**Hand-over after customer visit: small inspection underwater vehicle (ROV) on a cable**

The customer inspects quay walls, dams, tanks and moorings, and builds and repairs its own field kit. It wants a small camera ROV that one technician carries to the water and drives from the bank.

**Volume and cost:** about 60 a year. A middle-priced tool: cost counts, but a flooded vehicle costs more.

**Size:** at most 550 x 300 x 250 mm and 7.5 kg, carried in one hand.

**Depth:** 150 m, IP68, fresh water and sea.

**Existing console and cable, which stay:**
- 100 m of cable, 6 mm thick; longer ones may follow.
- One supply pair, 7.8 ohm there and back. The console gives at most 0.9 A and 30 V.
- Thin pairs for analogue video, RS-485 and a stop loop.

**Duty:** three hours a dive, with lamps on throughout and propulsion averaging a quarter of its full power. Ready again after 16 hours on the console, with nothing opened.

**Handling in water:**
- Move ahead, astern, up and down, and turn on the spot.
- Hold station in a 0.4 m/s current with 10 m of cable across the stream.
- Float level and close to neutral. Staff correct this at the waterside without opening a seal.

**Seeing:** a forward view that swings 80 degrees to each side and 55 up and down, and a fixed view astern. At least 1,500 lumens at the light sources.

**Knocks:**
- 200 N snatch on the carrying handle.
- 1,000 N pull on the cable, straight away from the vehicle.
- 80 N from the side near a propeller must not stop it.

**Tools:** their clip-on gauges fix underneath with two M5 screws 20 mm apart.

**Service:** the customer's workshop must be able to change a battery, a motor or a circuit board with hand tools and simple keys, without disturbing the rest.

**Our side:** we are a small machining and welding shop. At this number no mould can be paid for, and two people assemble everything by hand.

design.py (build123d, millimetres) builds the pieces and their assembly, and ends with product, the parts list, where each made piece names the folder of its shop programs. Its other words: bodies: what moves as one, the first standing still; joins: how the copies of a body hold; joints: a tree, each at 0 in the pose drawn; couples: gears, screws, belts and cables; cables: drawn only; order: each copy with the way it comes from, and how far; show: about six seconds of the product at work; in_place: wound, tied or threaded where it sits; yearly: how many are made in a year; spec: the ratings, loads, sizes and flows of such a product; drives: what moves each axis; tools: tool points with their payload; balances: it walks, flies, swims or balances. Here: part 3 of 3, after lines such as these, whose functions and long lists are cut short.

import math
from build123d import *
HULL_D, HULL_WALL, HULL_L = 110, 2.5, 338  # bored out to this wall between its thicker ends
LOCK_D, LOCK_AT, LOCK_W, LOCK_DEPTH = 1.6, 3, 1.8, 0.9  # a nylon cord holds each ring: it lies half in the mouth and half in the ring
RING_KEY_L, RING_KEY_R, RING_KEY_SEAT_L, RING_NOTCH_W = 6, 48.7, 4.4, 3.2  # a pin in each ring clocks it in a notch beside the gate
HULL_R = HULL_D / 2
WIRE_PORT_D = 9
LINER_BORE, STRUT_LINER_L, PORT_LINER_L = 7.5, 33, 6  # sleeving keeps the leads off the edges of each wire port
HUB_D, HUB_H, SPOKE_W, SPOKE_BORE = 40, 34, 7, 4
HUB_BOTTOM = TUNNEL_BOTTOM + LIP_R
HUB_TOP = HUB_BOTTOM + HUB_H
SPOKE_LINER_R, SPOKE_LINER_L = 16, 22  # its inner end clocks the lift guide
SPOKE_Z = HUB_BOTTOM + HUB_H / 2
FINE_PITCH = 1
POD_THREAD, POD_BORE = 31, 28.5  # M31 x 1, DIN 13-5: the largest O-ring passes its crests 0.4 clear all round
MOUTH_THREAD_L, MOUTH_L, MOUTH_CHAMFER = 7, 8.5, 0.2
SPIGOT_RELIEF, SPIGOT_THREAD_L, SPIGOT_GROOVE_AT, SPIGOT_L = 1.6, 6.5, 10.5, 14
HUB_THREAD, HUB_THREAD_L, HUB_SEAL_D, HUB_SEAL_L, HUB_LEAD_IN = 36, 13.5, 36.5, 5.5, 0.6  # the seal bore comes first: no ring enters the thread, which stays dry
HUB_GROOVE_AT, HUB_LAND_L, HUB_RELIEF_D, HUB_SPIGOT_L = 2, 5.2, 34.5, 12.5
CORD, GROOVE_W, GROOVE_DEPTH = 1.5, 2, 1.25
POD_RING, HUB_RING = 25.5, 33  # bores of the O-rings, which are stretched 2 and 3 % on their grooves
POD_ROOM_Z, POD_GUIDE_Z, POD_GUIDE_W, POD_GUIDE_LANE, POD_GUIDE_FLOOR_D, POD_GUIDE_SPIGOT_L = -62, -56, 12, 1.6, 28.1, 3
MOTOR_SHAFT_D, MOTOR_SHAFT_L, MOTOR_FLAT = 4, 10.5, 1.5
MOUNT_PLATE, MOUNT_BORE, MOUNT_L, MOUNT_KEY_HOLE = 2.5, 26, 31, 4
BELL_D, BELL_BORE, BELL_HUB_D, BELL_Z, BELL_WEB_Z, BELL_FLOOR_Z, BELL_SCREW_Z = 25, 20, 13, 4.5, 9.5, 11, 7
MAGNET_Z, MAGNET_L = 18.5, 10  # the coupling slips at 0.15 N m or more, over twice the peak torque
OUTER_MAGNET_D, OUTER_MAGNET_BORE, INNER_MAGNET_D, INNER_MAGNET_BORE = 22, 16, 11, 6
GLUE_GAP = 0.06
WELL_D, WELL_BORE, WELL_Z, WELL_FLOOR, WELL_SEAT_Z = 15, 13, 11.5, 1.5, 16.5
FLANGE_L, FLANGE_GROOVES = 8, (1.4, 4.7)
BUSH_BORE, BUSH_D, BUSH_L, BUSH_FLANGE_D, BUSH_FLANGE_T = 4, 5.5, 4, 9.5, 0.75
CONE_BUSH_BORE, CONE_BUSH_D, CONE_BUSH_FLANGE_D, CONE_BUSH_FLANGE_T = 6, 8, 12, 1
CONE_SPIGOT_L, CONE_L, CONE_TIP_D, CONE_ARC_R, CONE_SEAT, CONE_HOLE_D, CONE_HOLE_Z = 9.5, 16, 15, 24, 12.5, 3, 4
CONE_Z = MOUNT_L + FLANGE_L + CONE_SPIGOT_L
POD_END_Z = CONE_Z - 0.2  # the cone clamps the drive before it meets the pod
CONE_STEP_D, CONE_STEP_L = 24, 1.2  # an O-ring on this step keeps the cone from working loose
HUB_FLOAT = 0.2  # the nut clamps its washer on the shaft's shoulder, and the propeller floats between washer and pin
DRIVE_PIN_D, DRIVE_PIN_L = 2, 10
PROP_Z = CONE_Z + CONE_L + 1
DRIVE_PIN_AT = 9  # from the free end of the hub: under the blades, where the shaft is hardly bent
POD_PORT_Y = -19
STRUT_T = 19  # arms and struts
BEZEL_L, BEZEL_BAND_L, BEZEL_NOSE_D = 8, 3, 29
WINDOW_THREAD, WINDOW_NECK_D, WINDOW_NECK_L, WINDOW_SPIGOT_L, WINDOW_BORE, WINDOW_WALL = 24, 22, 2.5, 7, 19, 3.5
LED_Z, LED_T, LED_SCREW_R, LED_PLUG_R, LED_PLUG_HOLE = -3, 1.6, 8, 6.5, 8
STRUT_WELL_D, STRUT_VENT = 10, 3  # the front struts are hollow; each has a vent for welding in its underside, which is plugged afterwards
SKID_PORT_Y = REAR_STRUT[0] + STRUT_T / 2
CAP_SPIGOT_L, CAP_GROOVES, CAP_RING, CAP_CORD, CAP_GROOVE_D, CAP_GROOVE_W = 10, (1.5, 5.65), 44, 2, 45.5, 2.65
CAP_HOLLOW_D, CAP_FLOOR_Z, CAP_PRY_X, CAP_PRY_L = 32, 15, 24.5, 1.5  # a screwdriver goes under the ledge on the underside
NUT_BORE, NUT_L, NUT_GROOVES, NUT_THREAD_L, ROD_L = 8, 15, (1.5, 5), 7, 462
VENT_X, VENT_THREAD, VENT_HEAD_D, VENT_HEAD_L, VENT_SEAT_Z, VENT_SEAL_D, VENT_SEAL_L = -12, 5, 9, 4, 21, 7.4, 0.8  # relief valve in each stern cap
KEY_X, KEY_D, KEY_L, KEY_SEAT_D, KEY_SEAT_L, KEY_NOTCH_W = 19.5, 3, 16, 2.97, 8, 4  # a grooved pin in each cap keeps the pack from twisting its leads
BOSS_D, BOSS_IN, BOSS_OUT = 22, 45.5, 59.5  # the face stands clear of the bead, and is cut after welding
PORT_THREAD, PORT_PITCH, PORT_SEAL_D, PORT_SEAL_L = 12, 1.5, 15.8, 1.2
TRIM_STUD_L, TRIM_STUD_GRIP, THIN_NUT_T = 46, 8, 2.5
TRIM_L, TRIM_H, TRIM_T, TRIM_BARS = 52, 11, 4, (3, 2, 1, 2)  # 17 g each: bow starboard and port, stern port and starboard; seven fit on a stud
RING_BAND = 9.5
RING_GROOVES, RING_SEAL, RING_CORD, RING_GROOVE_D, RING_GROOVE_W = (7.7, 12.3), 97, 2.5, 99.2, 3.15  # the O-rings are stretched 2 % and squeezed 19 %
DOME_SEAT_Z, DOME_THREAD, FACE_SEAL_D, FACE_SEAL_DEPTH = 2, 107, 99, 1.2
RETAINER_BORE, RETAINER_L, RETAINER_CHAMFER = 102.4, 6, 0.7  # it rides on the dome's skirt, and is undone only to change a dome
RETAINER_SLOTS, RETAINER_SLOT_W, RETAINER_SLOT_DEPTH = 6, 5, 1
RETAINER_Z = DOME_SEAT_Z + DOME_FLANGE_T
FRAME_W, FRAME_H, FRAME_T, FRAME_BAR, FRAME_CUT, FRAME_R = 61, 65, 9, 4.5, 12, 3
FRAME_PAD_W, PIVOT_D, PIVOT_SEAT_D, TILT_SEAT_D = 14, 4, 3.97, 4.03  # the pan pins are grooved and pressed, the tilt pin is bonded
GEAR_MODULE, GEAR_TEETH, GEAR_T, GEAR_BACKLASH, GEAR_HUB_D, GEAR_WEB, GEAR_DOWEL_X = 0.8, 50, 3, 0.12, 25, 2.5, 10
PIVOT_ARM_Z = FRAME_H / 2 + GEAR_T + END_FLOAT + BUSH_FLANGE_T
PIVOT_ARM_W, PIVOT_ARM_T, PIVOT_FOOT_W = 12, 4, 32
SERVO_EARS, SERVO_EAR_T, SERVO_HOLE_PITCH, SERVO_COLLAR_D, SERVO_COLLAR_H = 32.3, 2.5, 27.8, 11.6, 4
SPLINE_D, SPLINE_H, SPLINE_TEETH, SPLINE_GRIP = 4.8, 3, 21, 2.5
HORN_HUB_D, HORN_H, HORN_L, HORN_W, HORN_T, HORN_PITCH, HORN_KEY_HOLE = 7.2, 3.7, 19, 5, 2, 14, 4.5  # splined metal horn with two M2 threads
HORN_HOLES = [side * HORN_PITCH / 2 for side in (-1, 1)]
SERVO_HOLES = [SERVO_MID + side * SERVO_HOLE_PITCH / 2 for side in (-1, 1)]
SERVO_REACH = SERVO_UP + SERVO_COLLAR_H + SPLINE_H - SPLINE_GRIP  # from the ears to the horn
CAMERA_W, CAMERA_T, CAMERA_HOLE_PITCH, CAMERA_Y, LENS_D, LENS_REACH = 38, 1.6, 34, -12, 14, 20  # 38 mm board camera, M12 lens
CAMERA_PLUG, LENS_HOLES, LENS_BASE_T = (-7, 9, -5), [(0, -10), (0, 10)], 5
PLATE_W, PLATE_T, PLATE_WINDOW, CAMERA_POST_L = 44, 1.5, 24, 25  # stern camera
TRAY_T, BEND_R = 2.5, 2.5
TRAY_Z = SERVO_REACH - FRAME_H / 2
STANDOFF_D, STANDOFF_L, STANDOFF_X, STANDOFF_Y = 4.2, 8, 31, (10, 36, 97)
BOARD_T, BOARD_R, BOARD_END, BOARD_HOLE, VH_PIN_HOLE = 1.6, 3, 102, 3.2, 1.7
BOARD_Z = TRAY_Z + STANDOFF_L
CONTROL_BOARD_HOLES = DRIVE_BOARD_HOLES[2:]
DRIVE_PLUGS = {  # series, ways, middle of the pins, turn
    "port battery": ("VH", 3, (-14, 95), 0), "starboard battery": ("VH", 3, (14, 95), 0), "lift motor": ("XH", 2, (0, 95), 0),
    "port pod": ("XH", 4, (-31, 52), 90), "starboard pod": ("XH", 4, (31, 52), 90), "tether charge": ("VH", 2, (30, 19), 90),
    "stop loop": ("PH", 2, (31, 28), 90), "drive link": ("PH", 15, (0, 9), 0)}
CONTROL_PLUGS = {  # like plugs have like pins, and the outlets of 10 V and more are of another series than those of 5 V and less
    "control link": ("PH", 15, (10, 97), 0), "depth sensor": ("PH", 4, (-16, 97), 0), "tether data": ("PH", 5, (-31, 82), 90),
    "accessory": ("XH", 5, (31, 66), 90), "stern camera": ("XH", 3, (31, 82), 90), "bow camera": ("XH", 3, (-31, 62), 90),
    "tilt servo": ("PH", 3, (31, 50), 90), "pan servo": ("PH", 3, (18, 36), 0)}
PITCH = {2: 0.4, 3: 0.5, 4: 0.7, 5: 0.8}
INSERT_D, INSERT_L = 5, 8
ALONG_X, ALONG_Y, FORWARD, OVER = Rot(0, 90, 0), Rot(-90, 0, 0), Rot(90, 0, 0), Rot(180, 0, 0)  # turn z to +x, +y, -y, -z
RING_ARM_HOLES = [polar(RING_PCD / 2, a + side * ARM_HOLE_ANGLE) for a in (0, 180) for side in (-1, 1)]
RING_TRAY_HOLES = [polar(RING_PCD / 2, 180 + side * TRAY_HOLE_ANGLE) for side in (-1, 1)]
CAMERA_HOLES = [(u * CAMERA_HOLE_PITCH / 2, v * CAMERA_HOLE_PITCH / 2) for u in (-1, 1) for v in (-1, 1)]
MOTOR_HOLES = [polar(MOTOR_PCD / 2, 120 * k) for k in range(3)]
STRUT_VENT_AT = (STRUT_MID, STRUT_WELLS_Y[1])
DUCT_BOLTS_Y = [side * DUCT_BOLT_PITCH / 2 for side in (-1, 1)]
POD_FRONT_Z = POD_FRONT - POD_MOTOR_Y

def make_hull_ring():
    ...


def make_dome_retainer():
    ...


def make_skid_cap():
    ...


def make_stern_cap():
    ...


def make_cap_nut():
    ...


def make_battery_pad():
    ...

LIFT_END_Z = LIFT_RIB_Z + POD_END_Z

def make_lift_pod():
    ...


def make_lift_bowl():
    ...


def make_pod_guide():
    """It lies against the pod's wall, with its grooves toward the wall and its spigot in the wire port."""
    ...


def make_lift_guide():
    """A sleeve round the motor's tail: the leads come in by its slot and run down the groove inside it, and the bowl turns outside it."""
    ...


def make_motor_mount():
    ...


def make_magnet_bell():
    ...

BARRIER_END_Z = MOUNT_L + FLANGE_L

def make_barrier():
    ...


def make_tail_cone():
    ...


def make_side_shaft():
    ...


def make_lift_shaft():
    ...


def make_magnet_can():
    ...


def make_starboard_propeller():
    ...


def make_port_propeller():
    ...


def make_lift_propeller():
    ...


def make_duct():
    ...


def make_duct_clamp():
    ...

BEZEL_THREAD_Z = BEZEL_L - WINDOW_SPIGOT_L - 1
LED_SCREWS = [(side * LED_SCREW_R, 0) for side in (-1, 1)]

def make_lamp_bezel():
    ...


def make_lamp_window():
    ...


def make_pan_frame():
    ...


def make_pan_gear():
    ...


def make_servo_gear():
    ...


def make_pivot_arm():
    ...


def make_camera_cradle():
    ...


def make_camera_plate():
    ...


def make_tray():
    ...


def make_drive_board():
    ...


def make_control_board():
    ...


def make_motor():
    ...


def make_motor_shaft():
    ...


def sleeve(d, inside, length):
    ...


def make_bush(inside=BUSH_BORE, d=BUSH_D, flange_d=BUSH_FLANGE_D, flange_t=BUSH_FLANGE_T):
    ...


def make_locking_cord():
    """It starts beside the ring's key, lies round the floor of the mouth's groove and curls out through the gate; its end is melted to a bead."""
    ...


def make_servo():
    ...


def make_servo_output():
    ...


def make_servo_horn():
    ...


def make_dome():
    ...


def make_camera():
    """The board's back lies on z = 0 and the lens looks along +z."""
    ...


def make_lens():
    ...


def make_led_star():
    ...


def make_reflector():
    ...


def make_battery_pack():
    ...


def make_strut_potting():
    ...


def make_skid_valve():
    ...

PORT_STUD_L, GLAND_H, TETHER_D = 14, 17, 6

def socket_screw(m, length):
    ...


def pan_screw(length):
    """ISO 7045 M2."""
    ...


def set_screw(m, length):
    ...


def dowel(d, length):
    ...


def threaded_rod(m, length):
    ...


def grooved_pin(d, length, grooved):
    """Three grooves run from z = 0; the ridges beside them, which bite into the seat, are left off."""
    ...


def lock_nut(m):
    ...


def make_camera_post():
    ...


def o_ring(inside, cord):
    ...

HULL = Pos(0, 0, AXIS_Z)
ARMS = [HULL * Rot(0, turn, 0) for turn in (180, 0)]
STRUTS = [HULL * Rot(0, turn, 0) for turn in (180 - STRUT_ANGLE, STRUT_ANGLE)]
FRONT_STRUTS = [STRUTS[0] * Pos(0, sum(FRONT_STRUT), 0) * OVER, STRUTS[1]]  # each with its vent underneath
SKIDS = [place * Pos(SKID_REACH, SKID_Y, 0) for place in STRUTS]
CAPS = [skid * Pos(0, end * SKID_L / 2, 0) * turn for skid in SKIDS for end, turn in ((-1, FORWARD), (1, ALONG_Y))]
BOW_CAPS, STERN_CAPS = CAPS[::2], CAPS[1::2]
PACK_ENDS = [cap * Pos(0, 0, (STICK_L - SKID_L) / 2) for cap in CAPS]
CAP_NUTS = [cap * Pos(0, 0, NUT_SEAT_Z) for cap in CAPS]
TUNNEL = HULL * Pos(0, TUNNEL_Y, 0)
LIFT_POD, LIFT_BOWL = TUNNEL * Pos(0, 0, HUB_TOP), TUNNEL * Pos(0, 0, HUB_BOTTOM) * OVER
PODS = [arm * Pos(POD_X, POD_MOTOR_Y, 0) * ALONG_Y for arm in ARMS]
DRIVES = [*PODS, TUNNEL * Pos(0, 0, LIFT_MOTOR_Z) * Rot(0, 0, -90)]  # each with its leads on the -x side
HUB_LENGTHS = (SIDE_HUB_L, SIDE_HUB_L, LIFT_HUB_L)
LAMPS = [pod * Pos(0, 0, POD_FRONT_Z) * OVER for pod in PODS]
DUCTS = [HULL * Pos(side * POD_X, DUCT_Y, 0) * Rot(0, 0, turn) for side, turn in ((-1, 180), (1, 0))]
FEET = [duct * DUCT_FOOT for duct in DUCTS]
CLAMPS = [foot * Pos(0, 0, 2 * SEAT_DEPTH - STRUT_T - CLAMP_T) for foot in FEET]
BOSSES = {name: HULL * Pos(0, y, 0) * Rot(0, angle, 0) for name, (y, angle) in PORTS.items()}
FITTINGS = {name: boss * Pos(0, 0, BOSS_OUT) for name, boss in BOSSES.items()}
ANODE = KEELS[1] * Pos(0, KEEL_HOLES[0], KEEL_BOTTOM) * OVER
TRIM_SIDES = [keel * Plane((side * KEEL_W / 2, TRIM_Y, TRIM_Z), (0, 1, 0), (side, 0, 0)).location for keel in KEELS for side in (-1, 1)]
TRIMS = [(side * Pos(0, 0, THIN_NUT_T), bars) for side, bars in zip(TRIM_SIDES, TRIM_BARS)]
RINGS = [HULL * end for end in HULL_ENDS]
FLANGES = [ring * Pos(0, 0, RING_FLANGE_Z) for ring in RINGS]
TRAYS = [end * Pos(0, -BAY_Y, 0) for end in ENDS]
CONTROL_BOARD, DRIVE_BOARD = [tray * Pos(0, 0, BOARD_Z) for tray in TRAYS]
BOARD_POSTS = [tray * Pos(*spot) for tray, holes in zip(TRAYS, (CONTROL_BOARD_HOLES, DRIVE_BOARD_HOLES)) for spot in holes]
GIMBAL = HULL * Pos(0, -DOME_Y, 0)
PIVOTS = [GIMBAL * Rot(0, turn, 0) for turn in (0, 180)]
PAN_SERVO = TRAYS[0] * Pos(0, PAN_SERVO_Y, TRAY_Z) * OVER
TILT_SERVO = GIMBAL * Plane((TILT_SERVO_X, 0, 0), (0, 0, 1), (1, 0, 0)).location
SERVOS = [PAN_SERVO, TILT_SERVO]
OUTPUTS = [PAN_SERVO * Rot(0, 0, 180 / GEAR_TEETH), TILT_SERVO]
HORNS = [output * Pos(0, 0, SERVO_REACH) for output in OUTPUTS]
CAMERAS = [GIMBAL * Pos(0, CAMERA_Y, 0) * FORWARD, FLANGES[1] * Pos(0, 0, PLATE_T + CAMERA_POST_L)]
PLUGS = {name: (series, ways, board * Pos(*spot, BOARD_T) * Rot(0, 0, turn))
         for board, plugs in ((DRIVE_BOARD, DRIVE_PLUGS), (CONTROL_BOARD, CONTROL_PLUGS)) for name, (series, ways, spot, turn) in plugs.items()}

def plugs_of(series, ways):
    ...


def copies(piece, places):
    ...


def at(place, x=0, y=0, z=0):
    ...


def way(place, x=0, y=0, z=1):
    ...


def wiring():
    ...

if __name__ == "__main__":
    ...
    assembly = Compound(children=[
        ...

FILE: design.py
        *copies(make_strut_potting(), [place * Pos(HULL_R, SKID_PORT_Y, 0) * ALONG_X for place in STRUTS]),  # Strut potting
        *copies(sleeve(WIRE_PORT_D - GLUE_GAP, LINER_BORE, PORT_LINER_L), [place * Pos(HULL_R - HULL_WALL - 0.5, POD_PORT_Y, 0) * ALONG_X for place in ARMS]),  # Hull liner
        *copies(make_pod_guide(), PODS),  # Pod guide
        TUNNEL * Pos(0, SPOKE_LINER_R, SPOKE_Z) * ALONG_Y * sleeve(SPOKE_BORE - GLUE_GAP, SPOKE_BORE - 1, SPOKE_LINER_L),  # Spoke liner-1

        *copies(make_battery_pack(), SKIDS),  # Battery pack
        *copies(make_battery_pad(), PACK_ENDS),  # Battery pad
        *copies(threaded_rod(4, ROD_L), [skid * Pos(0, ROD_L / 2, 0) * ALONG_Y for skid in SKIDS]),  # Skid rod
        *copies(make_skid_cap(), BOW_CAPS),  # Skid cap
        *copies(make_stern_cap(), STERN_CAPS),  # Stern cap
        *copies(grooved_pin(KEY_D, KEY_L, KEY_L / 2), [cap * Pos(KEY_X, 0, KEY_SEAT_L - CAP_SPIGOT_L - 0.6) * OVER for cap in CAPS]),  # Cap dowel
        *copies(o_ring(CAP_GROOVE_D, CAP_CORD), [cap * Pos(0, 0, -depth - CAP_GROOVE_W / 2) for cap in CAPS for depth in CAP_GROOVES]),  # Cap O-ring
        *copies(make_cap_nut(), CAP_NUTS),  # Cap nut
        *copies(o_ring(NUT_BORE - 2 * GROOVE_DEPTH, CORD), [nut * Pos(0, 0, -depth - GROOVE_W / 2) for nut in CAP_NUTS for depth in NUT_GROOVES]),  # Nut O-ring
        *copies(o_ring(VENT_THREAD, 1), [cap * Pos(VENT_X, 0, VENT_SEAT_Z - VENT_SEAL_L / 2) for cap in STERN_CAPS]),  # Vent O-ring
        *copies(make_skid_valve(), [cap * Pos(VENT_X, 0, VENT_SEAT_Z) for cap in STERN_CAPS]),  # Skid valve

        LIFT_POD * make_lift_pod(),  # Lift pod-1
        LIFT_BOWL * make_lift_bowl(),  # Lift bowl-1
        *copies(o_ring(HUB_SEAL_D - 2 * GROOVE_DEPTH, CORD), [place * Pos(0, 0, -HUB_GROOVE_AT - GROOVE_W / 2) for place in (LIFT_POD, LIFT_BOWL)]),  # Hub O-ring
        TUNNEL * make_lift_guide(),  # Lift guide-1
        *copies(make_motor(), DRIVES),  # Motor
        *copies(make_motor_shaft(), DRIVES),  # Motor shaft
        *copies(make_motor_mount(), DRIVES),  # Motor mount
        *copies(pan_screw(5), [drive * Pos(*spot, MOUNT_PLATE) for drive in DRIVES for spot in MOTOR_HOLES]),  # Motor screw
        *copies(make_magnet_bell(), DRIVES),  # Magnet bell
        *copies(set_screw(3, 5), [drive * Pos(MOTOR_FLAT + 5, 0, BELL_SCREW_Z) * ALONG_X for drive in DRIVES]),  # Bell screw
        *copies(sleeve(OUTER_MAGNET_D, OUTER_MAGNET_BORE, MAGNET_L), [drive * Pos(0, 0, MAGNET_Z) for drive in DRIVES]),  # Outer magnet
        *copies(make_barrier(), DRIVES),  # Barrier
        *copies(o_ring(POD_BORE - 2 * GROOVE_DEPTH, CORD), [drive * Pos(0, 0, MOUNT_L + z + GROOVE_W / 2) for drive in DRIVES for z in FLANGE_GROOVES]),  # Barrier O-ring
        *copies(make_bush(), [drive * Pos(0, 0, WELL_SEAT_Z) for drive in DRIVES]),  # Well bush
        *copies(make_side_shaft(), PODS),  # Side shaft
        DRIVES[2] * make_lift_shaft(),  # Lift shaft-1
        *copies(sleeve(INNER_MAGNET_D, INNER_MAGNET_BORE, MAGNET_L), [drive * Pos(0, 0, MAGNET_Z) for drive in DRIVES]),  # Inner magnet
        *copies(make_magnet_can(), DRIVES),  # Magnet can
        *copies(make_tail_cone(), [drive * Pos(0, 0, CONE_Z) for drive in DRIVES]),  # Tail cone
        *copies(o_ring(CONE_STEP_D, CORD), [drive * Pos(0, 0, BARRIER_END_Z + CONE_STEP_L / 2) for drive in DRIVES]),  # Cone O-ring
        *copies(make_bush(CONE_BUSH_BORE, CONE_BUSH_D, CONE_BUSH_FLANGE_D, CONE_BUSH_FLANGE_T), [drive * Pos(0, 0, CONE_Z + CONE_SEAT) * OVER for drive in DRIVES]),  # Cone bush
        *copies(dowel(DRIVE_PIN_D, DRIVE_PIN_L), [drive * Pos(-DRIVE_PIN_L / 2, 0, PROP_Z + hub - DRIVE_PIN_AT) * ALONG_X for drive, hub in zip(DRIVES, HUB_LENGTHS)]),  # Drive pin
        DRIVES[0] * Pos(0, 0, PROP_Z) * make_starboard_propeller(),  # Starboard propeller-1
        DRIVES[1] * Pos(0, 0, PROP_Z) * make_port_propeller(),  # Port propeller-1
        DRIVES[2] * Pos(0, 0, PROP_Z) * make_lift_propeller(),  # Lift propeller-1
        *copies(sleeve(9, 4.3, 0.8), [drive * Pos(0, 0, PROP_Z + hub + HUB_FLOAT) for drive, hub in zip(DRIVES, HUB_LENGTHS)]),  # Propeller washer
        *copies(lock_nut(4), [drive * Pos(0, 0, PROP_Z + hub + HUB_FLOAT + 0.8) for drive, hub in zip(DRIVES, HUB_LENGTHS)]),  # Propeller nut
        *copies(make_duct(), DUCTS),  # Duct
        *copies(sleeve(INSERT_D, 4, -INSERT_L), [foot * Pos(0, y) * OVER for foot in FEET for y in DUCT_BOLTS_Y]),  # Duct insert
        *copies(make_duct_clamp(), CLAMPS),  # Duct clamp
        *copies(socket_screw(4, 30), [clamp * Pos(0, y) * OVER for clamp in CLAMPS for y in DUCT_BOLTS_Y]),  # Duct screw

        *copies(make_lamp_bezel(), LAMPS),  # Lamp bezel
        *copies(o_ring(POD_BORE - 2 * GROOVE_DEPTH, CORD), [lamp * Pos(0, 0, -SPIGOT_GROOVE_AT - GROOVE_W / 2) for lamp in LAMPS]),  # Bezel O-ring
        *copies(make_led_star(), [lamp * Pos(0, 0, LED_Z) for lamp in LAMPS]),  # LED star
        *copies(pan_screw(5), [lamp * Pos(*spot, LED_Z + LED_T) for lamp in LAMPS for spot in LED_SCREWS]),  # LED screw
        *copies(make_reflector(), [lamp * Pos(0, 0, LED_Z + LED_T) for lamp in LAMPS]),  # Reflector
        *copies(make_lamp_window(), [lamp * Pos(0, 0, BEZEL_L) for lamp in LAMPS]),  # Lamp window
        *copies(o_ring(WINDOW_NECK_D, CORD), [lamp * Pos(0, 0, BEZEL_L - WINDOW_NECK_L + 0.9) for lamp in LAMPS]),  # Window O-ring

        *copies(make_hull_ring(), RINGS),  # Hull ring
        *copies(o_ring(RING_GROOVE_D, RING_CORD), [ring * Pos(0, 0, -depth - RING_GROOVE_W / 2) for ring in RINGS for depth in RING_GROOVES]),  # Hull O-ring
        *copies(grooved_pin(KEY_D, RING_KEY_L, RING_KEY_L / 2), [ring * Pos(0, -RING_KEY_R, -LOCK_AT) * FORWARD for ring in RINGS]),  # Ring key
        *copies(make_locking_cord(), [ring * Pos(0, 0, -LOCK_AT) for ring in RINGS]),  # Locking cord
        *copies(o_ring(FACE_SEAL_D - GROOVE_W, CORD), [ring * Pos(0, 0, DOME_SEAT_Z - FACE_SEAL_DEPTH / 2) for ring in RINGS]),  # Dome O-ring
        *copies(make_dome(), [ring * Pos(0, 0, DOME_SEAT_Z) for ring in RINGS]),  # Dome
        *copies(make_dome_retainer(), [ring * Pos(0, 0, RETAINER_Z) for ring in RINGS]),  # Dome retainer
        *copies(make_tray(), TRAYS),  # Tray
        *copies(socket_screw(3, 6), [tray * Pos(x, TRAY_T, z) * ALONG_Y for tray in TRAYS for x, z in RING_TRAY_HOLES]),  # Tray screw
        *copies(sleeve(STANDOFF_D, 3, STANDOFF_L), [post * Pos(0, 0, TRAY_Z) for post in BOARD_POSTS]),  # Standoff
        CONTROL_BOARD * make_control_board(),  # Control board-1
        DRIVE_BOARD * make_drive_board(),  # Drive board-1
        *copies(socket_screw(3, 6), [post * Pos(0, 0, BOARD_Z + BOARD_T) for post in BOARD_POSTS]),  # Board screw
        *plugs_of("VH", 2),  # Plug VH2
        *plugs_of("VH", 3),  # Plug VH3
        *plugs_of("XH", 2),  # Plug XH2
        *plugs_of("XH", 3),  # Plug XH3
        *plugs_of("XH", 4),  # Plug XH4
        *plugs_of("XH", 5),  # Plug XH5
        *plugs_of("PH", 2),  # Plug PH2
        *plugs_of("PH", 3),  # Plug PH3
        *plugs_of("PH", 4),  # Plug PH4
        *plugs_of("PH", 5),  # Plug PH5
        *plugs_of("PH", 15),  # Plug PH15

        *copies(make_pivot_arm(), PIVOTS),  # Pivot arm
        *copies(socket_screw(3, 8), [FLANGES[0] * Pos(*spot, PIVOT_ARM_T) for spot in RING_ARM_HOLES]),  # Pivot arm screw
        *copies(make_bush(), [pivot * Pos(0, 0, PIVOT_ARM_Z) * OVER for pivot in PIVOTS]),  # Pan bush
        GIMBAL * make_pan_frame(),  # Pan frame-1
        *copies(grooved_pin(PIVOT_D, 12, 6), [pivot * Pos(0, 0, FRAME_H / 2 - FRAME_BAR) for pivot in PIVOTS]),  # Pan pin
        GIMBAL * Pos(0, 0, -FRAME_H / 2) * OVER * make_pan_gear(),  # Pan gear-1
        GIMBAL * Pos(GEAR_DOWEL_X, 0, -FRAME_H / 2 - GEAR_T) * grooved_pin(DRIVE_PIN_D, 6, 6),  # Gear dowel-1
        *copies(make_servo(), SERVOS),  # Servo
        *copies(make_servo_output(), OUTPUTS),  # Servo output
        *copies(make_servo_horn(), HORNS),  # Servo horn
        *copies(pan_screw(5), [horn * Pos(0, 0, HORN_H) for horn in HORNS]),  # Spline screw
        *copies(pan_screw(5), [PAN_SERVO * Pos(x, 0, SERVO_EAR_T) for x in SERVO_HOLES]),  # Pan servo screw
        *copies(pan_screw(8), [TILT_SERVO * Pos(x, 0, SERVO_EAR_T) for x in SERVO_HOLES]),  # Tilt servo screw
        HORNS[0] * make_servo_gear(),  # Servo gear-1
        *copies(pan_screw(5), [HORNS[0] * Pos(x, 0, HORN_H + GEAR_WEB) for x in HORN_HOLES]),  # Gear screw
        GIMBAL * make_camera_cradle(),  # Camera cradle-1
        GIMBAL * Pos(FRAME_BAR - FRAME_W / 2, 0, 0) * ALONG_X * make_bush(),  # Tilt bush-1
        GIMBAL * Pos(-FRAME_W / 2 + 0.5, 0, 0) * ALONG_X * dowel(PIVOT_D, 16),  # Tilt pin-1
        *copies(pan_screw(8), [HORNS[1] * Pos(x, 0, HORN_H + FRAME_BAR) for x in HORN_HOLES]),  # Horn screw
        *copies(make_camera(), CAMERAS),  # Camera
        *copies(make_lens(), CAMERAS),  # Lens
        *copies(pan_screw(6), [camera * Pos(*spot) * OVER for camera in CAMERAS for spot in LENS_HOLES]),  # Lens screw
        *copies(pan_screw(6), [CAMERAS[0] * Pos(*spot, CAMERA_T) for spot in CAMERA_HOLES]),  # Cradle screw
        *copies(pan_screw(6), [CAMERAS[1] * Pos(*spot, CAMERA_T) for spot in CAMERA_HOLES]),  # Camera screw
        FLANGES[1] * make_camera_plate(),  # Camera plate-1
        *copies(socket_screw(3, 6), [FLANGES[1] * Pos(*spot, PLATE_T) for spot in RING_ARM_HOLES]),  # Plate screw
        *copies(make_camera_post(), [FLANGES[1] * Pos(*spot, PLATE_T) for spot in CAMERA_HOLES]),  # Camera post
        *copies(pan_screw(6), [FLANGES[1] * Pos(*spot) * OVER for spot in CAMERA_HOLES]),  # Post screw
    ])


# The product

def some(name, *numbers):
    return [f"{name}-{k}" for k in numbers]


def batch(name, k, each):
    """The copies that belong to the k-th of several like units, counted from 1."""
    return some(name, *range((k - 1) * each + 1, k * each + 1))


def put(names, place=HULL, direction=(0, 0, 1), travel=20):
    return {"put": [names] if isinstance(names, str) else names, "from": way(place, *direction), "travel": travel}


def group(name, first, *steps):
    return {"group": name, "steps": [{"put": first}, *steps]}


def thread(male, d, z0, z1, pitch=FINE_PITCH, x=0, y=0):
    return {"male": male, "d": d, "pitch": pitch, "from": [x, y, z0], "to": [x, y, z1]}


def made(name, material, finish, *threads):
    return {name: {"folder": name.lower().replace(" ", "_"), "material": material, "finish": finish, **({"threads": list(threads)} if threads else {})}}


def bought(what, material, finish, grams, *threads):
    return {"bought": what, "material": material, "finish": finish, "grams": grams, **({"threads": list(threads)} if threads else {})}


def screw(what):
    return {"bought": what, "material": "stainless steel 316", "finish": "stainless steel"}


def forming_screw(length):
    return bought(f"thread-forming pan head screw for plastics, 2 x {length}", STAINLESS, "stainless steel", 0.2, thread(True, 2, 0, -length, -0.9))


def pin(standard, d, length):
    return bought(f"grooved pin {standard} {d} x {length}", STAINLESS, "stainless steel", round(0.0062 * d * d * length, 1))


def sleeving(d, inside, length):
    return bought(f"silicone sleeving {d:g} x {inside:g}, {length} long", "silicone", "white rubber", round(0.0009 * (d * d - inside * inside) * length, 2))


def locking_screw(length):
    return bought(f"set screw M3 x {length}, flat point, self-locking with a nylon patch", STAINLESS, "stainless steel", 0.2, thread(True, 3, 0, -length, PITCH[3]))


def seal(inside, cord):
    return {"bought": f"ORING {inside:g}x{cord:g}", "material": "rubber NBR"}


DOWN, INWARD, OUTWARD, AFT, AHEAD = (0, 0, -1), (-1, 0, 0), (1, 0, 0), (0, 1, 0), (0, -1, 0)
ALUMINIUM, SHEET, ACETAL, STAINLESS = "aluminium 6061-T6", "aluminium 5052-H32", "acetal (POM)", "stainless steel 316"
YELLOW, BLACK, ANODISED = "#f7cf0a paint", "black plastic", "black anodised"
PROPELLERS = ["Starboard propeller-1", "Port propeller-1", "Lift propeller-1"]
SHAFTS = ["Side shaft-1", "Side shaft-2", "Lift shaft-1"]
THRUSTERS = ["starboard thruster", "port thruster", "lift thruster"]
POD_SPIGOT = thread(True, POD_THREAD, -SPIGOT_RELIEF, -SPIGOT_THREAD_L)
HUB_SPIGOT = thread(True, HUB_THREAD, -HUB_LAND_L - SPIGOT_RELIEF, -HUB_SPIGOT_L)
PORT_STUD = thread(True, PORT_THREAD, 0, -PORT_STUD_L, PORT_PITCH)
MOTOR = "brushed DC motor 26 x 57, coreless, 0.032 N m/A, 1.7 ohm, 0.057 N m at 1.85 A, wound for 3000 rpm under that load at 14 V, 18 W, JST PH socket"
SERVO = "micro servo 23 x 12, metal gears, 180 degrees, 5 V 0.8 A, 0.18 N m"
BUSH = bought("flanged plain bush 4 x 5.5 x 4, flange 9.5, plastic", "filled pa6 with solid lubricant", "dark grey plastic", 0.12)
WET_BUSH = "flanged plain bush {:g} x {:g} x {:g}, flange {:g}, PPS for use under water, takes up less than 0.1 % water"
CAP_COPIES = [f"{name} cap-{k}" for k in (1, 2) for name in ("Skid", "Stern")]
PLUG_COPIES = {name: f"Plug {series}{ways}-{[n for n, p in PLUGS.items() if p[:2] == (series, ways)].index(name) + 1}" for name, (series, ways, _) in PLUGS.items()}


def frame_steps():
    steps = [{"put": ["Hull tube-1"]}, put("Tunnel-1", travel=130), put("Tunnel collar-1", travel=30), put("Tunnel collar-2", direction=DOWN, travel=30)]
    steps += [put(f"Port boss-{k}", boss) for k, boss in enumerate(BOSSES.values(), 1)]
    steps += [put(some("Handle lug", 1, 2) + some("Tapped lug", 1, 2)), put(some("Accessory mount", 1, 2), direction=DOWN)]
    for k, place in enumerate(STRUTS, 1):
        steps += [put([f"Front strut-{k}", f"Rear strut-{k}"], place, OUTWARD), put(f"Skid tube-{k}", place, OUTWARD)]
    for k, place in enumerate(ARMS, 1):  # each pod is welded to its arm, bored and tapped, and then held by that bore while the arm is welded to the hull
        steps += [group(f"pod {k}", [f"Pod arm-{k}"], put(f"Pod-{k}", place, OUTWARD)), put(f"@pod {k}", place, OUTWARD)]
    return steps


def thruster_steps(k):
    drive = DRIVES[k - 1]
    return [
        group(f"bell {k}", [f"Magnet bell-{k}"], put(f"Outer magnet-{k}", drive)),
        group(f"drive {k}", [f"Motor-{k}", f"Motor shaft-{k}"], put(f"Motor mount-{k}", drive), put(batch("Motor screw", k, 3), drive, travel=35),
              put(f"@bell {k}", drive, travel=35), put(f"Bell screw-{k}", drive, OUTWARD)),
        group(f"barrier {k}", [f"Barrier-{k}"], put(f"Well bush-{k}", drive, travel=30), *[put(ring, drive) for ring in batch("Barrier O-ring", k, 2)[::-1]]),
        group(f"rotor {k}", [SHAFTS[k - 1]], put(f"Inner magnet-{k}", drive, DOWN), put(f"Magnet can-{k}", drive, DOWN)),
        group(f"cone {k}", [f"Tail cone-{k}"], put(f"Cone bush-{k}", drive, DOWN, 30), put(f"Cone O-ring-{k}", drive, DOWN)),
        put(f"@drive {k}", drive, travel=150), put(f"@barrier {k}", drive, travel=80), put(f"@rotor {k}", drive, travel=80), put(f"@cone {k}", drive, travel=80),
        put(f"Drive pin-{k}", drive, OUTWARD, 10), put(PROPELLERS[k - 1], drive, travel=50), put(f"Propeller washer-{k}", drive), put(f"Propeller nut-{k}", drive)]


def lamp_steps(k):
    """The bezel is screwed in bare; the lamp is plugged in afterwards, from the front, so no lead is twisted."""
    lamp = LAMPS[k - 1]
    return [
        group(f"bezel {k}", [f"Lamp bezel-{k}"], put(f"Bezel O-ring-{k}", lamp, DOWN)),
        group(f"window {k}", [f"Lamp window-{k}"], put(f"Window O-ring-{k}", lamp, DOWN)),
        put(f"@bezel {k}", lamp), put(f"LED star-{k}", lamp), put(batch("LED screw", k, 2), lamp), put(f"Reflector-{k}", lamp), put(f"@window {k}", lamp)]


def battery_steps(k):
    pads = [put(f"Battery pad-{n}", PACK_ENDS[n - 1], travel=35) for n in (2 * k - 1, 2 * k)]
    return [group(f"battery {k}", [f"Battery pack-{k}"], put(f"Skid rod-{k}", direction=AFT, travel=ROD_L), *pads), put(f"@battery {k}", direction=AFT, travel=ROD_L)]


def guide_step(k):
    """The guide slides in along its leads from the lamp's end, and is pressed toward the hull into the wire port."""
    pod = PODS[k - 1]
    return {"put": [f"Pod guide-{k}"], "path": [way(pod, 2 * POD_GUIDE_SPIGOT_L, 0, 0), way(pod, 0, 0, POD_FRONT_Z)]}


def trim_steps():
    steps = [put(f"Trim stud-{k}", side, travel=TRIM_STUD_GRIP + 2) for k, side in enumerate(TRIM_SIDES, 1)]
    steps += [put(f"Stud nut-{k}", side, travel=TRIM_STUD_L - TRIM_STUD_GRIP + 1) for k, side in enumerate(TRIM_SIDES, 1)]
    for k, (stack, bars) in enumerate(TRIMS):
        before = sum(count for _, count in TRIMS[:k])
        steps += [put(name, stack, travel=TRIM_STUD_L - TRIM_STUD_GRIP - THIN_NUT_T - n * TRIM_T + 1)
                  for n, name in enumerate([*some("Trim bar", *range(before + 1, before + bars + 1)), f"Trim nut-{k + 1}"])]
    return steps


def cap_steps(k):
    cap = CAPS[k - 1]
    valve = [put(f"{name}-{k // 2}", cap) for name in ("Vent O-ring", "Skid valve") if k % 2 == 0]
    return [
        group(f"cap {k}", [CAP_COPIES[k - 1]], put(f"Cap dowel-{k}", cap, DOWN), *[put(ring, cap, DOWN) for ring in batch("Cap O-ring", k, 2)], *valve),
        group(f"cap nut {k}", [f"Cap nut-{k}"], *[put(ring, cap, DOWN) for ring in batch("Nut O-ring", k, 2)]),
        put(f"@cap {k}", cap, travel=35), put(f"@cap nut {k}", cap)]


def duct_steps(k):
    foot = FEET[k - 1]
    return [
        group(f"duct {k}", [f"Duct-{k}"], put(batch("Duct insert", k, 2), foot, DOWN)),
        put(f"@duct {k}", direction=AFT, travel=160), put(f"Duct clamp-{k}", foot, DOWN), put(batch("Duct screw", k, 2), foot, DOWN, 35)]


def module_steps():
    """Each module is closed with its dome on the bench, and goes in and out of the hull whole."""
    bow, stern = RINGS
    seals = [[put(f"Ring key-{k}", ring, AHEAD), *[put(name, ring, DOWN) for name in batch("Hull O-ring", k, 2)]] for k, ring in enumerate(RINGS, 1)]
    domes = [[put(f"Dome O-ring-{k}", ring, travel=45), put(f"Dome-{k}", ring, travel=45), put(f"Dome retainer-{k}", ring, travel=65)] for k, ring in enumerate(RINGS, 1)]
    return [
        group("control board", ["Control board-1"], put([PLUG_COPIES[name] for name in CONTROL_PLUGS])),
        group("drive board", ["Drive board-1"], put([PLUG_COPIES[name] for name in DRIVE_PLUGS])),
        group("bow tray", ["Tray-1"], put(some("Standoff", *range(1, 5)), direction=DOWN), put(["Servo-1", "Servo output-1"], direction=DOWN),
              put(some("Pan servo screw", 1, 2), direction=DOWN), put("Servo horn-1", direction=DOWN), put("Spline screw-1", direction=DOWN),
              put("Servo gear-1", direction=DOWN), put(some("Gear screw", 1, 2), direction=DOWN),
              put("@control board"), put(some("Board screw", *range(1, 5)))),
        group("stern tray", ["Tray-2"], put(some("Standoff", *range(5, 11)), direction=DOWN), put("@drive board"), put(some("Board screw", *range(5, 11)))),
        *[group(f"camera {k}", [f"Camera-{k}"], put(f"Lens-{k}", camera), put(batch("Lens screw", k, 2), camera, DOWN)) for k, camera in enumerate(CAMERAS, 1)],
        group("cradle", ["Camera cradle-1"], put(["Servo-2", "Servo output-2"], direction=AFT), put(some("Tilt servo screw", 1, 2), direction=OUTWARD),
              put("Servo horn-2", direction=OUTWARD), put("@camera 1", direction=AHEAD), put(batch("Cradle screw", 1, 4), direction=AHEAD)),
        group("upper arm", ["Pivot arm-1"], put("Pan bush-1", direction=DOWN)),
        group("lower arm", ["Pivot arm-2"], put("Pan bush-2")),
        group("gimbal", ["Pan frame-1"], put("Tilt bush-1", direction=OUTWARD, travel=10), put("Pan pin-1"), put("Pan pin-2", direction=DOWN),
              put("Pan gear-1", direction=DOWN), put("Gear dowel-1", direction=DOWN),
              put("@cradle", direction=AHEAD, travel=30), put("Tilt pin-1", direction=INWARD),
              put(some("Horn screw", 1, 2), direction=OUTWARD), put("Spline screw-2", direction=OUTWARD), put("@upper arm"), put("@lower arm", direction=DOWN)),
        group("stern camera", ["Camera plate-1"], put(some("Camera post", *range(1, 5)), stern), put(some("Post screw", *range(1, 5)), stern, DOWN),
              put("@camera 2", stern), put(batch("Camera screw", 1, 4), stern)),
        group("bow module", ["Hull ring-1"], *seals[0], put("@gimbal", bow, travel=40),
              put(some("Pivot arm screw", *range(1, 5)), bow, travel=35), put("@bow tray", bow, DOWN, 30), put(batch("Tray screw", 1, 2), bow, DOWN), *domes[0]),
        group("stern module", ["Hull ring-2"], *seals[1], put("@stern camera", stern, travel=30),
              put(some("Plate screw", *range(1, 5)), stern, travel=35), put("@stern tray", stern, DOWN), put(batch("Tray screw", 2, 2), stern, DOWN), *domes[1]),
        *[step for k, (end, ring) in enumerate(zip(("bow", "stern"), RINGS), 1) for step in (
            put(f"@{end} module", ring, travel=130), {"put": [f"Locking cord-{k}"], "in_place": "threaded"})]]


product = {
    "name": "Mini inspection ROV",
    "yearly": 60,
    "pieces": {
        **made("Hull tube", ALUMINIUM, YELLOW),
        **made("Tunnel", ALUMINIUM, YELLOW, *[thread(False, HUB_THREAD, z + inward * HUB_SEAL_L, z + inward * HUB_THREAD_L) for z, inward in ((HUB_TOP, -1), (HUB_BOTTOM, 1))]),
        **made("Tunnel collar", SHEET, YELLOW),
        **made("Pod arm", ALUMINIUM, YELLOW),

        **made("Pod", ALUMINIUM, YELLOW, thread(False, POD_THREAD, POD_END_Z, POD_END_Z - MOUTH_THREAD_L), thread(False, POD_THREAD, POD_FRONT_Z, POD_FRONT_Z + MOUTH_THREAD_L)),
        **made("Front strut", ALUMINIUM, YELLOW, thread(False, STRUT_VENT, -STRUT_T / 2, -STRUT_WELL_D / 2, PITCH[STRUT_VENT], *STRUT_VENT_AT)),
        **made("Rear strut", ALUMINIUM, YELLOW),
        **made("Skid tube", ALUMINIUM, YELLOW),
        **made("Handle lug", ALUMINIUM, YELLOW),
        **made("Tapped lug", ALUMINIUM, YELLOW),
        **made("Port boss", ALUMINIUM, YELLOW, thread(False, PORT_THREAD, BOSS_OUT - PORT_SEAL_L, BOSS_IN, PORT_PITCH)),
        **made("Accessory mount", ALUMINIUM, YELLOW),
        **made("Handle", "HDPE", BLACK),
        **made("Battery pad", "foam", "dark grey foam"),
        **made("Trim bar", STAINLESS, "stainless steel"),
        **made("Skid cap", ACETAL, BLACK),
        **made("Stern cap", ACETAL, BLACK),
        **made("Cap nut", ALUMINIUM, ANODISED),
        **made("Lift pod", ALUMINIUM, YELLOW, HUB_SPIGOT, thread(False, POD_THREAD, LIFT_END_Z, LIFT_END_Z - MOUTH_THREAD_L)),
        **made("Lift bowl", ALUMINIUM, YELLOW, HUB_SPIGOT),
        **made("Pod guide", "PA12", "white plastic"),
        **made("Lift guide", "PA12", "white plastic"),
        **made("Motor mount", ALUMINIUM, "aluminium"),
        **made("Magnet bell", "free-cutting steel 11SMnPb30", "zinc steel"),
        **made("Barrier", ACETAL, "white plastic"),
        **made("Side shaft", STAINLESS, "stainless steel"),
        **made("Lift shaft", STAINLESS, "stainless steel"),
        **made("Magnet can", STAINLESS, "stainless steel"),
        **made("Tail cone", ACETAL, BLACK, POD_SPIGOT),
        **made("Starboard propeller", "PA12", BLACK),
        **made("Port propeller", "PA12", BLACK),
        **made("Lift propeller", "PA12", BLACK),
        **made("Duct", "PA12", YELLOW),
        **made("Duct clamp", SHEET, YELLOW),
        **made("Lamp bezel", ALUMINIUM, ANODISED, POD_SPIGOT, thread(False, WINDOW_THREAD, BEZEL_L - WINDOW_NECK_L, BEZEL_THREAD_Z)),
        **made("Lamp window", "acrylic", "clear", thread(True, WINDOW_THREAD, -WINDOW_NECK_L, -WINDOW_SPIGOT_L)),
        **made("Hull ring", ALUMINIUM, ANODISED, thread(False, DOME_THREAD, RING_BAND, RETAINER_Z - FINE_PITCH / 2)),
        **made("Dome retainer", ALUMINIUM, ANODISED, thread(True, DOME_THREAD, 0, RETAINER_L - RETAINER_SLOT_DEPTH)),
        **made("Tray", SHEET, ANODISED),
        **made("Control board", "FR4", "green"),
        **made("Drive board", "FR4", "green"),
        **made("Pivot arm", "PA12", BLACK),
        **made("Pan frame", ACETAL, BLACK),
        **made("Pan gear", ACETAL, BLACK),
        **made("Servo gear", ACETAL, BLACK),
        **made("Camera cradle", "PA12", BLACK),
        **made("Camera plate", SHEET, ANODISED),

        "Motor": bought(MOTOR, "steel", "zinc steel", 168, *[thread(False, 2, 0, -4, PITCH[2], *spot) for spot in MOTOR_HOLES]),
        "Motor shaft": bought(MOTOR, "steel", "steel", 2),
        "Outer magnet": bought("ring magnet 22 x 16 x 10, four poles, neodymium", "neodymium", "nickel", 13.4),
        "Inner magnet": bought("ring magnet 11 x 6 x 10, four poles, neodymium, epoxy coated", "neodymium", "black paint", 5),
        "Well bush": bought(WET_BUSH.format(BUSH_BORE, BUSH_D, BUSH_L, BUSH_FLANGE_D), "filled pps with solid lubricant", "dark grey plastic", 0.14),
        "Cone bush": bought(WET_BUSH.format(CONE_BUSH_BORE, CONE_BUSH_D, BUSH_L, CONE_BUSH_FLANGE_D), "filled pps with solid lubricant", "dark grey plastic", 0.25),
        "Pan bush": BUSH, "Tilt bush": BUSH,
        "Locking cord": bought(f"nylon locking cord {LOCK_D:g} x 320, with a bead on one end", "PA6", BLACK, 0.8),
        "Servo": bought(SERVO, "pa6, glass-filled", BLACK, 12.7),
        "Servo output": bought(SERVO, "brass", "brass", 0.7, thread(False, 2, SERVO_REACH + SPLINE_GRIP, SERVO_REACH + SPLINE_GRIP - 5, PITCH[2])),
        "Servo horn": bought("servo horn, aluminium, 21 teeth 4.8, two arms, M2 threads 14 apart", "aluminium", "aluminium", 0.7,
                             *[thread(False, 2, HORN_H, HORN_H - HORN_T, PITCH[2], x) for x in HORN_HOLES]),
        "Dome": bought("flanged dome port 4 inch, 102 x 5, optical cast acrylic, for 30 bar outside", "acrylic", "clear", 110),
        "Camera": bought("board camera 38 x 38, 700 lines, 9 to 15 V 1 W", "FR4", "#0e2a18 paint", 9),
        "Lens": bought("lens M12 x 0.5, 2.8 mm, in its holder", "ABS", BLACK, 6, *[thread(False, 2, CAMERA_T, CAMERA_T + LENS_BASE_T, PITCH[2], *spot) for spot in LENS_HOLES]),
        "LED star": bought("LED module on a 21 mm aluminium board, 6 V 7 W, 900 lm, JST PH socket on its back", "aluminium", "white paint", 2),
        "Reflector": bought("LED reflector 18 mm, 60 degrees", "PC", "chrome", 0.4),
        "Battery pack": bought("NiMH battery pack 14.4 V 4.5 Ah, twelve 4/3 FA cells in series, with resettable fuse, 45 C thermostat in its charge lead and JST VH connector", "steel", "#e4e4dc plastic", 740),
        "Skid valve": bought("miniature relief valve M5, opens at 0.35 bar, for 30 bar outside", STAINLESS, "stainless steel", 2.2, thread(True, VENT_THREAD, 0, CAP_FLOOR_Z - VENT_SEAT_Z, PITCH[5])),
        "Strut potting": bought("silicone potting compound, 1 ml", "silicone", "white rubber", 1),
        "Tether gland": bought("cable gland M12 x 1.5 with braid clamp, cable 5 to 7 mm, 30 bar", STAINLESS, "stainless steel", 26, PORT_STUD),
        "Accessory socket": bought("wet-mate bulkhead socket M12 x 1.5, 4 pins, 3 A, with dummy plug", STAINLESS, "black rubber", 22, PORT_STUD),
        "Depth sensor": bought("pressure and temperature sensor M12 x 1.5, 30 bar, I2C, 3.3 V", STAINLESS, "stainless steel", 21, PORT_STUD),
        "Relief valve": bought("relief and vacuum test valve M12 x 1.5, opens at 0.35 bar", STAINLESS, "stainless steel", 22, PORT_STUD),
        "Strut liner": sleeving(WIRE_PORT_D, LINER_BORE, STRUT_LINER_L), "Hull liner": sleeving(WIRE_PORT_D, LINER_BORE, PORT_LINER_L),
        "Spoke liner": sleeving(SPOKE_BORE, SPOKE_BORE - 1, SPOKE_LINER_L),
        "Bell screw": locking_screw(5),
        "Anode": bought("zinc button anode 18 x 8", "zinc", "zinc", 11),
        **{f"Plug {series}{ways}": bought(f"JST {series} connector, {ways} ways, keyed header and plug, {amps} A", "PA6", "white plastic", grams)
           for series, ways, amps, grams in (("VH", 2, 10, 1), ("VH", 3, 10, 1.5), ("XH", 2, 3, 0.4), ("XH", 3, 3, 0.55), ("XH", 4, 3, 0.7), ("XH", 5, 3, 0.85),
                                             ("PH", 2, 2, 0.2), ("PH", 3, 2, 0.3), ("PH", 4, 2, 0.4), ("PH", 5, 2, 0.5), ("PH", 15, 2, 1.1))},
        "Camera post": bought("hexagon standoff M2 x 25, female-female, 4 across flats, brass", "brass", "brass", 2.6,
                              thread(False, 2, 0, 6, PITCH[2]), thread(False, 2, CAMERA_POST_L, CAMERA_POST_L - 6, PITCH[2])),
        "Standoff": {"bought": "STANDOFF M3x8"}, "Duct insert": {"bought": "INSERT M4x8"},
        "Handle screw": screw("ISO4762 M4x30"), "Duct screw": screw("ISO4762 M4x30"), "Anode screw": screw("ISO4762 M5x10"),
        "Vent screw": screw("ISO4026 M3x3"), "Skid rod": screw(f"ROD M4x{ROD_L}"),
        "Trim stud": screw(f"ROD M5x{TRIM_STUD_L}"), "Stud nut": screw("ISO4035 M5"), "Trim nut": screw("ISO7040 M5"), "Pivot arm screw": screw("ISO4762 M3x8"),
        "Tray screw": screw("ISO4762 M3x6"), "Board screw": screw("ISO4762 M3x6"), "Plate screw": screw("ISO4762 M3x6"),
        "Pan servo screw": screw("ISO7045 M2x5"), "Spline screw": screw("ISO7045 M2x5"), "Horn screw": screw("ISO7045 M2x8"),
        "Motor screw": screw("ISO7045 M2x5"), "LED screw": screw("ISO7045 M2x5"), "Gear screw": screw("ISO7045 M2x5"), "Lens screw": screw("ISO7045 M2x6"),
        "Camera screw": screw("ISO7045 M2x6"), "Post screw": screw("ISO7045 M2x6"), "Cradle screw": forming_screw(6), "Tilt servo screw": forming_screw(8),
        "Propeller washer": screw("ISO7089 M4"), "Propeller nut": screw("ISO10511 M4"),
        "Cap dowel": pin("ISO 8741", KEY_D, KEY_L), "Gear dowel": pin("ISO 8740", DRIVE_PIN_D, 6), "Pan pin": pin("ISO 8741", PIVOT_D, 12),
        "Drive pin": screw("ISO2338 2x10"), "Tilt pin": screw("ISO2338 4x16"), "Ring key": pin("ISO 8741", KEY_D, RING_KEY_L),
        # an O-ring that is stretched on its groove is drawn as it sits there
        "Hull O-ring": seal(RING_SEAL, RING_CORD), "Dome O-ring": seal(FACE_SEAL_D - GROOVE_W, CORD), "Port O-ring": seal(PORT_THREAD, CORD),
        "Cap O-ring": seal(CAP_RING, CAP_CORD), "Nut O-ring": seal(NUT_BORE - 2 * GROOVE_DEPTH, CORD), "Vent O-ring": seal(VENT_THREAD, 1),
        "Cone O-ring": seal(CONE_STEP_D, CORD), "Hub O-ring": seal(HUB_RING, CORD),
        "Barrier O-ring": seal(POD_RING, CORD), "Bezel O-ring": seal(POD_RING, CORD), "Window O-ring": seal(WINDOW_NECK_D, CORD),
    },
    "bodies": {
        "hull": ["Hull tube-1"],
        # only the magnets' field joins motor and propeller, 1:1 through the barrier; they turn as one body here
        **{body: [PROPELLERS[k], SHAFTS[k], *[f"{name}-{k + 1}" for name in ("Motor shaft", "Magnet bell", "Bell screw", "Outer magnet", "Inner magnet", "Magnet can", "Drive pin", "Propeller washer", "Propeller nut")]]
           for k, body in enumerate(THRUSTERS)},
        "pan frame": ["Pan frame-1", "Pan gear-1", "Gear dowel-1", "Tilt bush-1", "Servo output-2", "Servo horn-2", "Spline screw-2", *some("Horn screw", 1, 2), *some("Pan pin", 1, 2)],
        "pan drive": ["Servo output-1", "Servo horn-1", "Spline screw-1", "Servo gear-1", *some("Gear screw", 1, 2)],
        "camera": ["Camera cradle-1", "Camera-1", "Lens-1", "Servo-2", "Tilt pin-1", *some("Tilt servo screw", 1, 2), *batch("Cradle screw", 1, 4), *batch("Lens screw", 1, 2)],
    },
    "joins": [
        # TIG, sealed all round; the tunnel's seams are dressed flush and leak-tested before the collars go on
        *[[name, "Hull tube-1", "weld"] for name in ["Tunnel-1", *some("Port boss", 1, 2, 3, 4)]],
        *[[f"Tunnel collar-{k}", "Tunnel-1", "weld"] for k in (1, 2)],
        *[[f"{name}-{k}", "Hull tube-1", "weld"] for k in (1, 2) for name in ("Tunnel collar", "Pod arm", "Front strut", "Rear strut", "Handle lug", "Tapped lug", "Accessory mount")],
        *[[f"{a}-{k}", f"{b}-{k}", "weld"] for k in (1, 2) for a, b in (("Pod", "Pod arm"), ("Skid tube", "Front strut"), ("Skid tube", "Rear strut"))],
        # epoxy holds each magnet; the bushes are moulded oversize for their seats, and their flanges are captive behind the turning piece, drawn at nominal size
        *[join for k in (1, 2, 3) for join in (
            [f"Outer magnet-{k}", f"Magnet bell-{k}", "glue"], [f"Inner magnet-{k}", SHAFTS[k - 1], "glue"], [f"Magnet can-{k}", SHAFTS[k - 1], "glue"],
            [f"Well bush-{k}", f"Barrier-{k}", "press"], [f"Cone bush-{k}", f"Tail cone-{k}", "press"])],
        *[[pad, f"Battery pack-{k}", "glue"] for k in (1, 2) for pad in batch("Battery pad", k, 2)],
        *[[f"Cap dowel-{k}", cap, "press"] for k, cap in enumerate(CAP_COPIES, 1)],
        *[[f"Ring key-{k}", f"Hull ring-{k}", "press"] for k in (1, 2)],
        # silicone sealant holds the liners and guides, and beds the leads in their grooves
        *[[liner, wall, "glue"] for k in (1, 2) for liner, wall in ((f"Strut liner-{k}", f"Rear strut-{k}"), (f"Hull liner-{k}", "Hull tube-1"), (f"Pod guide-{k}", f"Pod-{k}"))],
        *[[f"Strut potting-{k}", f"Strut liner-{k}", "glue"] for k in (1, 2)], ["Spoke liner-1", "Tunnel-1", "glue"], ["Lift guide-1", "Lift pod-1", "glue"],
        *[[f"Reflector-{k}", f"LED star-{k}", "glue"] for k in (1, 2)],
        # the knurled inserts are melted in and the standoffs are clinched
        *[[insert, f"Duct-{k}", "press"] for k in (1, 2) for insert in batch("Duct insert", k, 2)],
        *[[f"Standoff-{k}", "Tray-1" if k <= len(CONTROL_BOARD_HOLES) else "Tray-2", "press"] for k in range(1, len(BOARD_POSTS) + 1)],
        # only the header of each connector is soldered; its plug pulls off
        *[[copy, "Drive board-1" if name in DRIVE_PLUGS else "Control board-1", "solder"] for name, copy in PLUG_COPIES.items()],
        *[[f"Pan bush-{k}", f"Pivot arm-{k}", "press"] for k in (1, 2)],
        *[[name, "Pan frame-1", "press"] for name in ("Pan pin-1", "Pan pin-2", "Gear dowel-1", "Tilt bush-1")],
        ["Pan pin-2", "Pan gear-1", "press"], ["Gear dowel-1", "Pan gear-1", "press"], ["Tilt pin-1", "Camera cradle-1", "glue"],
    ],
    "joints": [
        *[{"name": body, "type": "hinge", "on": "hull", "moves": body, "at": list(at(drive, z=PROP_Z)), "axis": way(drive)} for body, drive in zip(THRUSTERS, DRIVES)],
        {"name": "pan", "type": "hinge", "on": "hull", "moves": "pan frame", "at": list(at(GIMBAL)), "axis": [0, 0, 1], "range": [-90, 90]},
        {"name": "pan servo", "type": "hinge", "on": "hull", "moves": "pan drive", "at": list(at(PAN_SERVO, z=SERVO_REACH)), "axis": [0, 0, 1]},
        {"name": "tilt", "type": "hinge", "on": "pan frame", "moves": "camera", "at": list(at(GIMBAL)), "axis": [1, 0, 0], "range": [-65, 65]},  # beyond this the lens meets the frame
    ],
    "couples": [{"follows": "pan servo", "drive": "pan", "ratio": -1, "between": ["Servo gear-1", "Pan gear-1"]}],
    "drives": [
        *[{"joint": body, "by": [f"Motor-{k}", f"Motor shaft-{k}"], "rated": 0.057, "peak": 0.06, "speed": 18000} for k, body in enumerate(THRUSTERS, 1)],
        {"joint": "pan", "by": ["Servo-1", "Servo output-1"], "rated": 0.06, "peak": 0.18, "speed": 60},
        {"joint": "tilt", "by": ["Servo-2", "Servo output-2"], "rated": 0.06, "peak": 0.18, "speed": 60},
    ],
    "tools": [{"on": "Lens-1", "at": list(at(CAMERAS[0], z=LENS_REACH)), "payload_kg": 0}],
    # With leads, weld beads and paint it weighs 6.61 kg and displaces 6.64 litres: it floats level, 0.3 N light in fresh water, with its weight 10.7 below its lift.
    # It is trimmed at the waterside with no seal opened: its eight bars come off to give 115 g more lift; in the sea twelve more go on, and eight places stay free for pitch.
    "balances": True,
    # Supply: two NiMH packs, 14.4 V 4.5 Ah each, each through a VH plug, a 10 A fuse and a diode to the drive board.
    # Tether: 100 m, with a pair of 0.5 mm2 for the charge, 7.8 ohm there and back, on a VH plug, and pairs of 0.14 mm2 for video, data and the stop loop.
    #   The video and data pairs each pass a TVS array at their plug on the control board.
    # Charge: a constant 0.9 A from the console, at 30 V at most. Full packs need 27.6 V: 17.4 in the cells, 3.2 in ballast, diode and fuse, and 7 in the tether.
    #   Each pack takes half, 0.1 C for 14 hours, through its own 5.5 ohm ballast, diode and 45 C thermostat, also with the vehicle switched off.
    # Low-voltage cut: under 12.6 V, 1.08 V a cell, a supervisor takes the feed off the stop loop; every rail drops and the packs give 20 uA until they are back over 14 V.
    # Stop: a 25 mA loop through the tether holds the main MOSFET on; over about 400 ohm, or with the console's stop switch, which opens the loop and grounds its return, every rail is cut.
    #   The controller also stops the thrusters after 0.5 s without data.
    # 14.4 V switched, 10 A, clamped at 22 V against the motors' braking energy: three DRV8874 bridges feed the motors by 1 mm leads through the arms and the tunnel's spoke.
    #   Each bridge holds its motor to 1.9 A, 0.06 N m, which winding and plugs bear with the propeller fouled, and reports the current to the controller.
    #   Two HV9961 drivers feed the lamps, 1.2 A at 6 V, by the same way, each behind a 2 A fuse. The link loom, behind a 2 A fuse, feeds the accessory socket, 1 A.
    # 10 V, 0.2 A, from a converter on the drive board, over the link loom and through a filter on the control board: both cameras, each by its own lead.
    # 5 V, 2 A, from a second converter on the drive board, over the link loom: pan and tilt servos, 0.8 A each at stall, by three leads each, and the video driver.
    # 3.3 V, 0.1 A, from a regulator on the control board: controller, RS-485 transceiver, compass, humidity sensor, and the depth sensor by its own lead.
    # The thrusters have no brakes or encoders; each servo has its own potentiometer.
    "cables": wiring(),
    # The leads are pulled in after their liners and get their plug housings afterwards; each plug goes on while its module is drawn out, not on the bench as listed
    # Motor, duct and handle screws, the trim studs and the lift pod get removable thread locker, the vent screws sealant, and the wet threads grease; O-rings brake the threaded closures.
    "order": [
        *frame_steps(),
        *[put(f"Strut liner-{k}", place, INWARD, STRUT_LINER_L + 2) for k, place in enumerate(STRUTS, 1)],
        *[put(f"Hull liner-{k}", place, INWARD, PORT_LINER_L + 2) for k, place in enumerate(ARMS, 1)],
        put("Spoke liner-1", direction=AHEAD, travel=SPOKE_LINER_L + 2),
        {"put": some("Strut potting", 1, 2), "in_place": "poured"},
        *[put(f"Vent screw-{k}", place, DOWN, 10) for k, place in enumerate(FRONT_STRUTS, 1)],
        *[step for k, (name, fitting) in enumerate(zip(("Tether gland", "Accessory socket", "Depth sensor", "Relief valve"), FITTINGS.values()), 1)
          for step in (put(f"Port O-ring-{k}", fitting), put(f"{name}-1", fitting))],
        guide_step(1), guide_step(2),
        group("lift pod", ["Lift pod-1"], put("Hub O-ring-1", direction=DOWN)), put("@lift pod", travel=110), put("Lift guide-1", direction=DOWN, travel=35),
        *[step for k in (1, 2, 3) for step in thruster_steps(k)],  # each motor is plugged in once its cone is tight, through the open lamp end or keel
        *lamp_steps(1), *lamp_steps(2),
        group("bowl", ["Lift bowl-1"], put("Hub O-ring-2")), put("@bowl", direction=DOWN),
        *[step for k in (1, 2) for step in battery_steps(k)],
        *[step for k in (1, 2, 3, 4) for step in cap_steps(k)],
        *module_steps(),
        *duct_steps(1), *duct_steps(2),
        put("Anode-1", ANODE), put("Anode screw-1", ANODE),
        put("Handle-1", travel=30), put(some("Handle screw", 1, 2), direction=INWARD, travel=35),
        *trim_steps(),
    ],
    "show": [
        {"move": {"lift thruster": -1080}, "seconds": 1, "steady": True},
        {"light": True, "seconds": 0.3},
        {"move": {"starboard thruster": -1440, "port thruster": 1440, "tilt": 45}, "seconds": 1.4, "steady": True},
        {"move": {"starboard thruster": -2160, "port thruster": 720, "pan": 70, "tilt": 0}, "seconds": 1.2},
        {"move": {"starboard thruster": -1440, "port thruster": 1440, "pan": -70, "tilt": -45}, "seconds": 1.4},
        {"move": {"lift thruster": 0, "pan": 0, "tilt": 0}, "seconds": 1},
    ],
    "spec": {
        "size": [270, 490, 240], "grams": 6500,
        "volts": 14.4, "watts": 100, "run_hours": 3, "ip": 68,  # 100 W with all at its rating, 43 W on a usual dive
        "loads": [
            {"on": "Handle-1", "newtons": 200, "way": [0, 0, 1]},  # a snatch
            {"on": "Tether gland-1", "newtons": 1000, "way": [0, 0, 1]},  # the tether's strength
            # At 150 m, 15 bar press on every wall from the wet side. Hull and tunnel then carry 64 MPa at the top seam and 58 at the keel's,
            # against a yield of 110 beside a weld, and 96 in a proof test at 22.5 bar.
            {"in": "Hull tube-1", "bar": -15}, {"in": "Tunnel-1", "bar": 15}, {"in": "Barrier-1", "bar": 15}]},
}
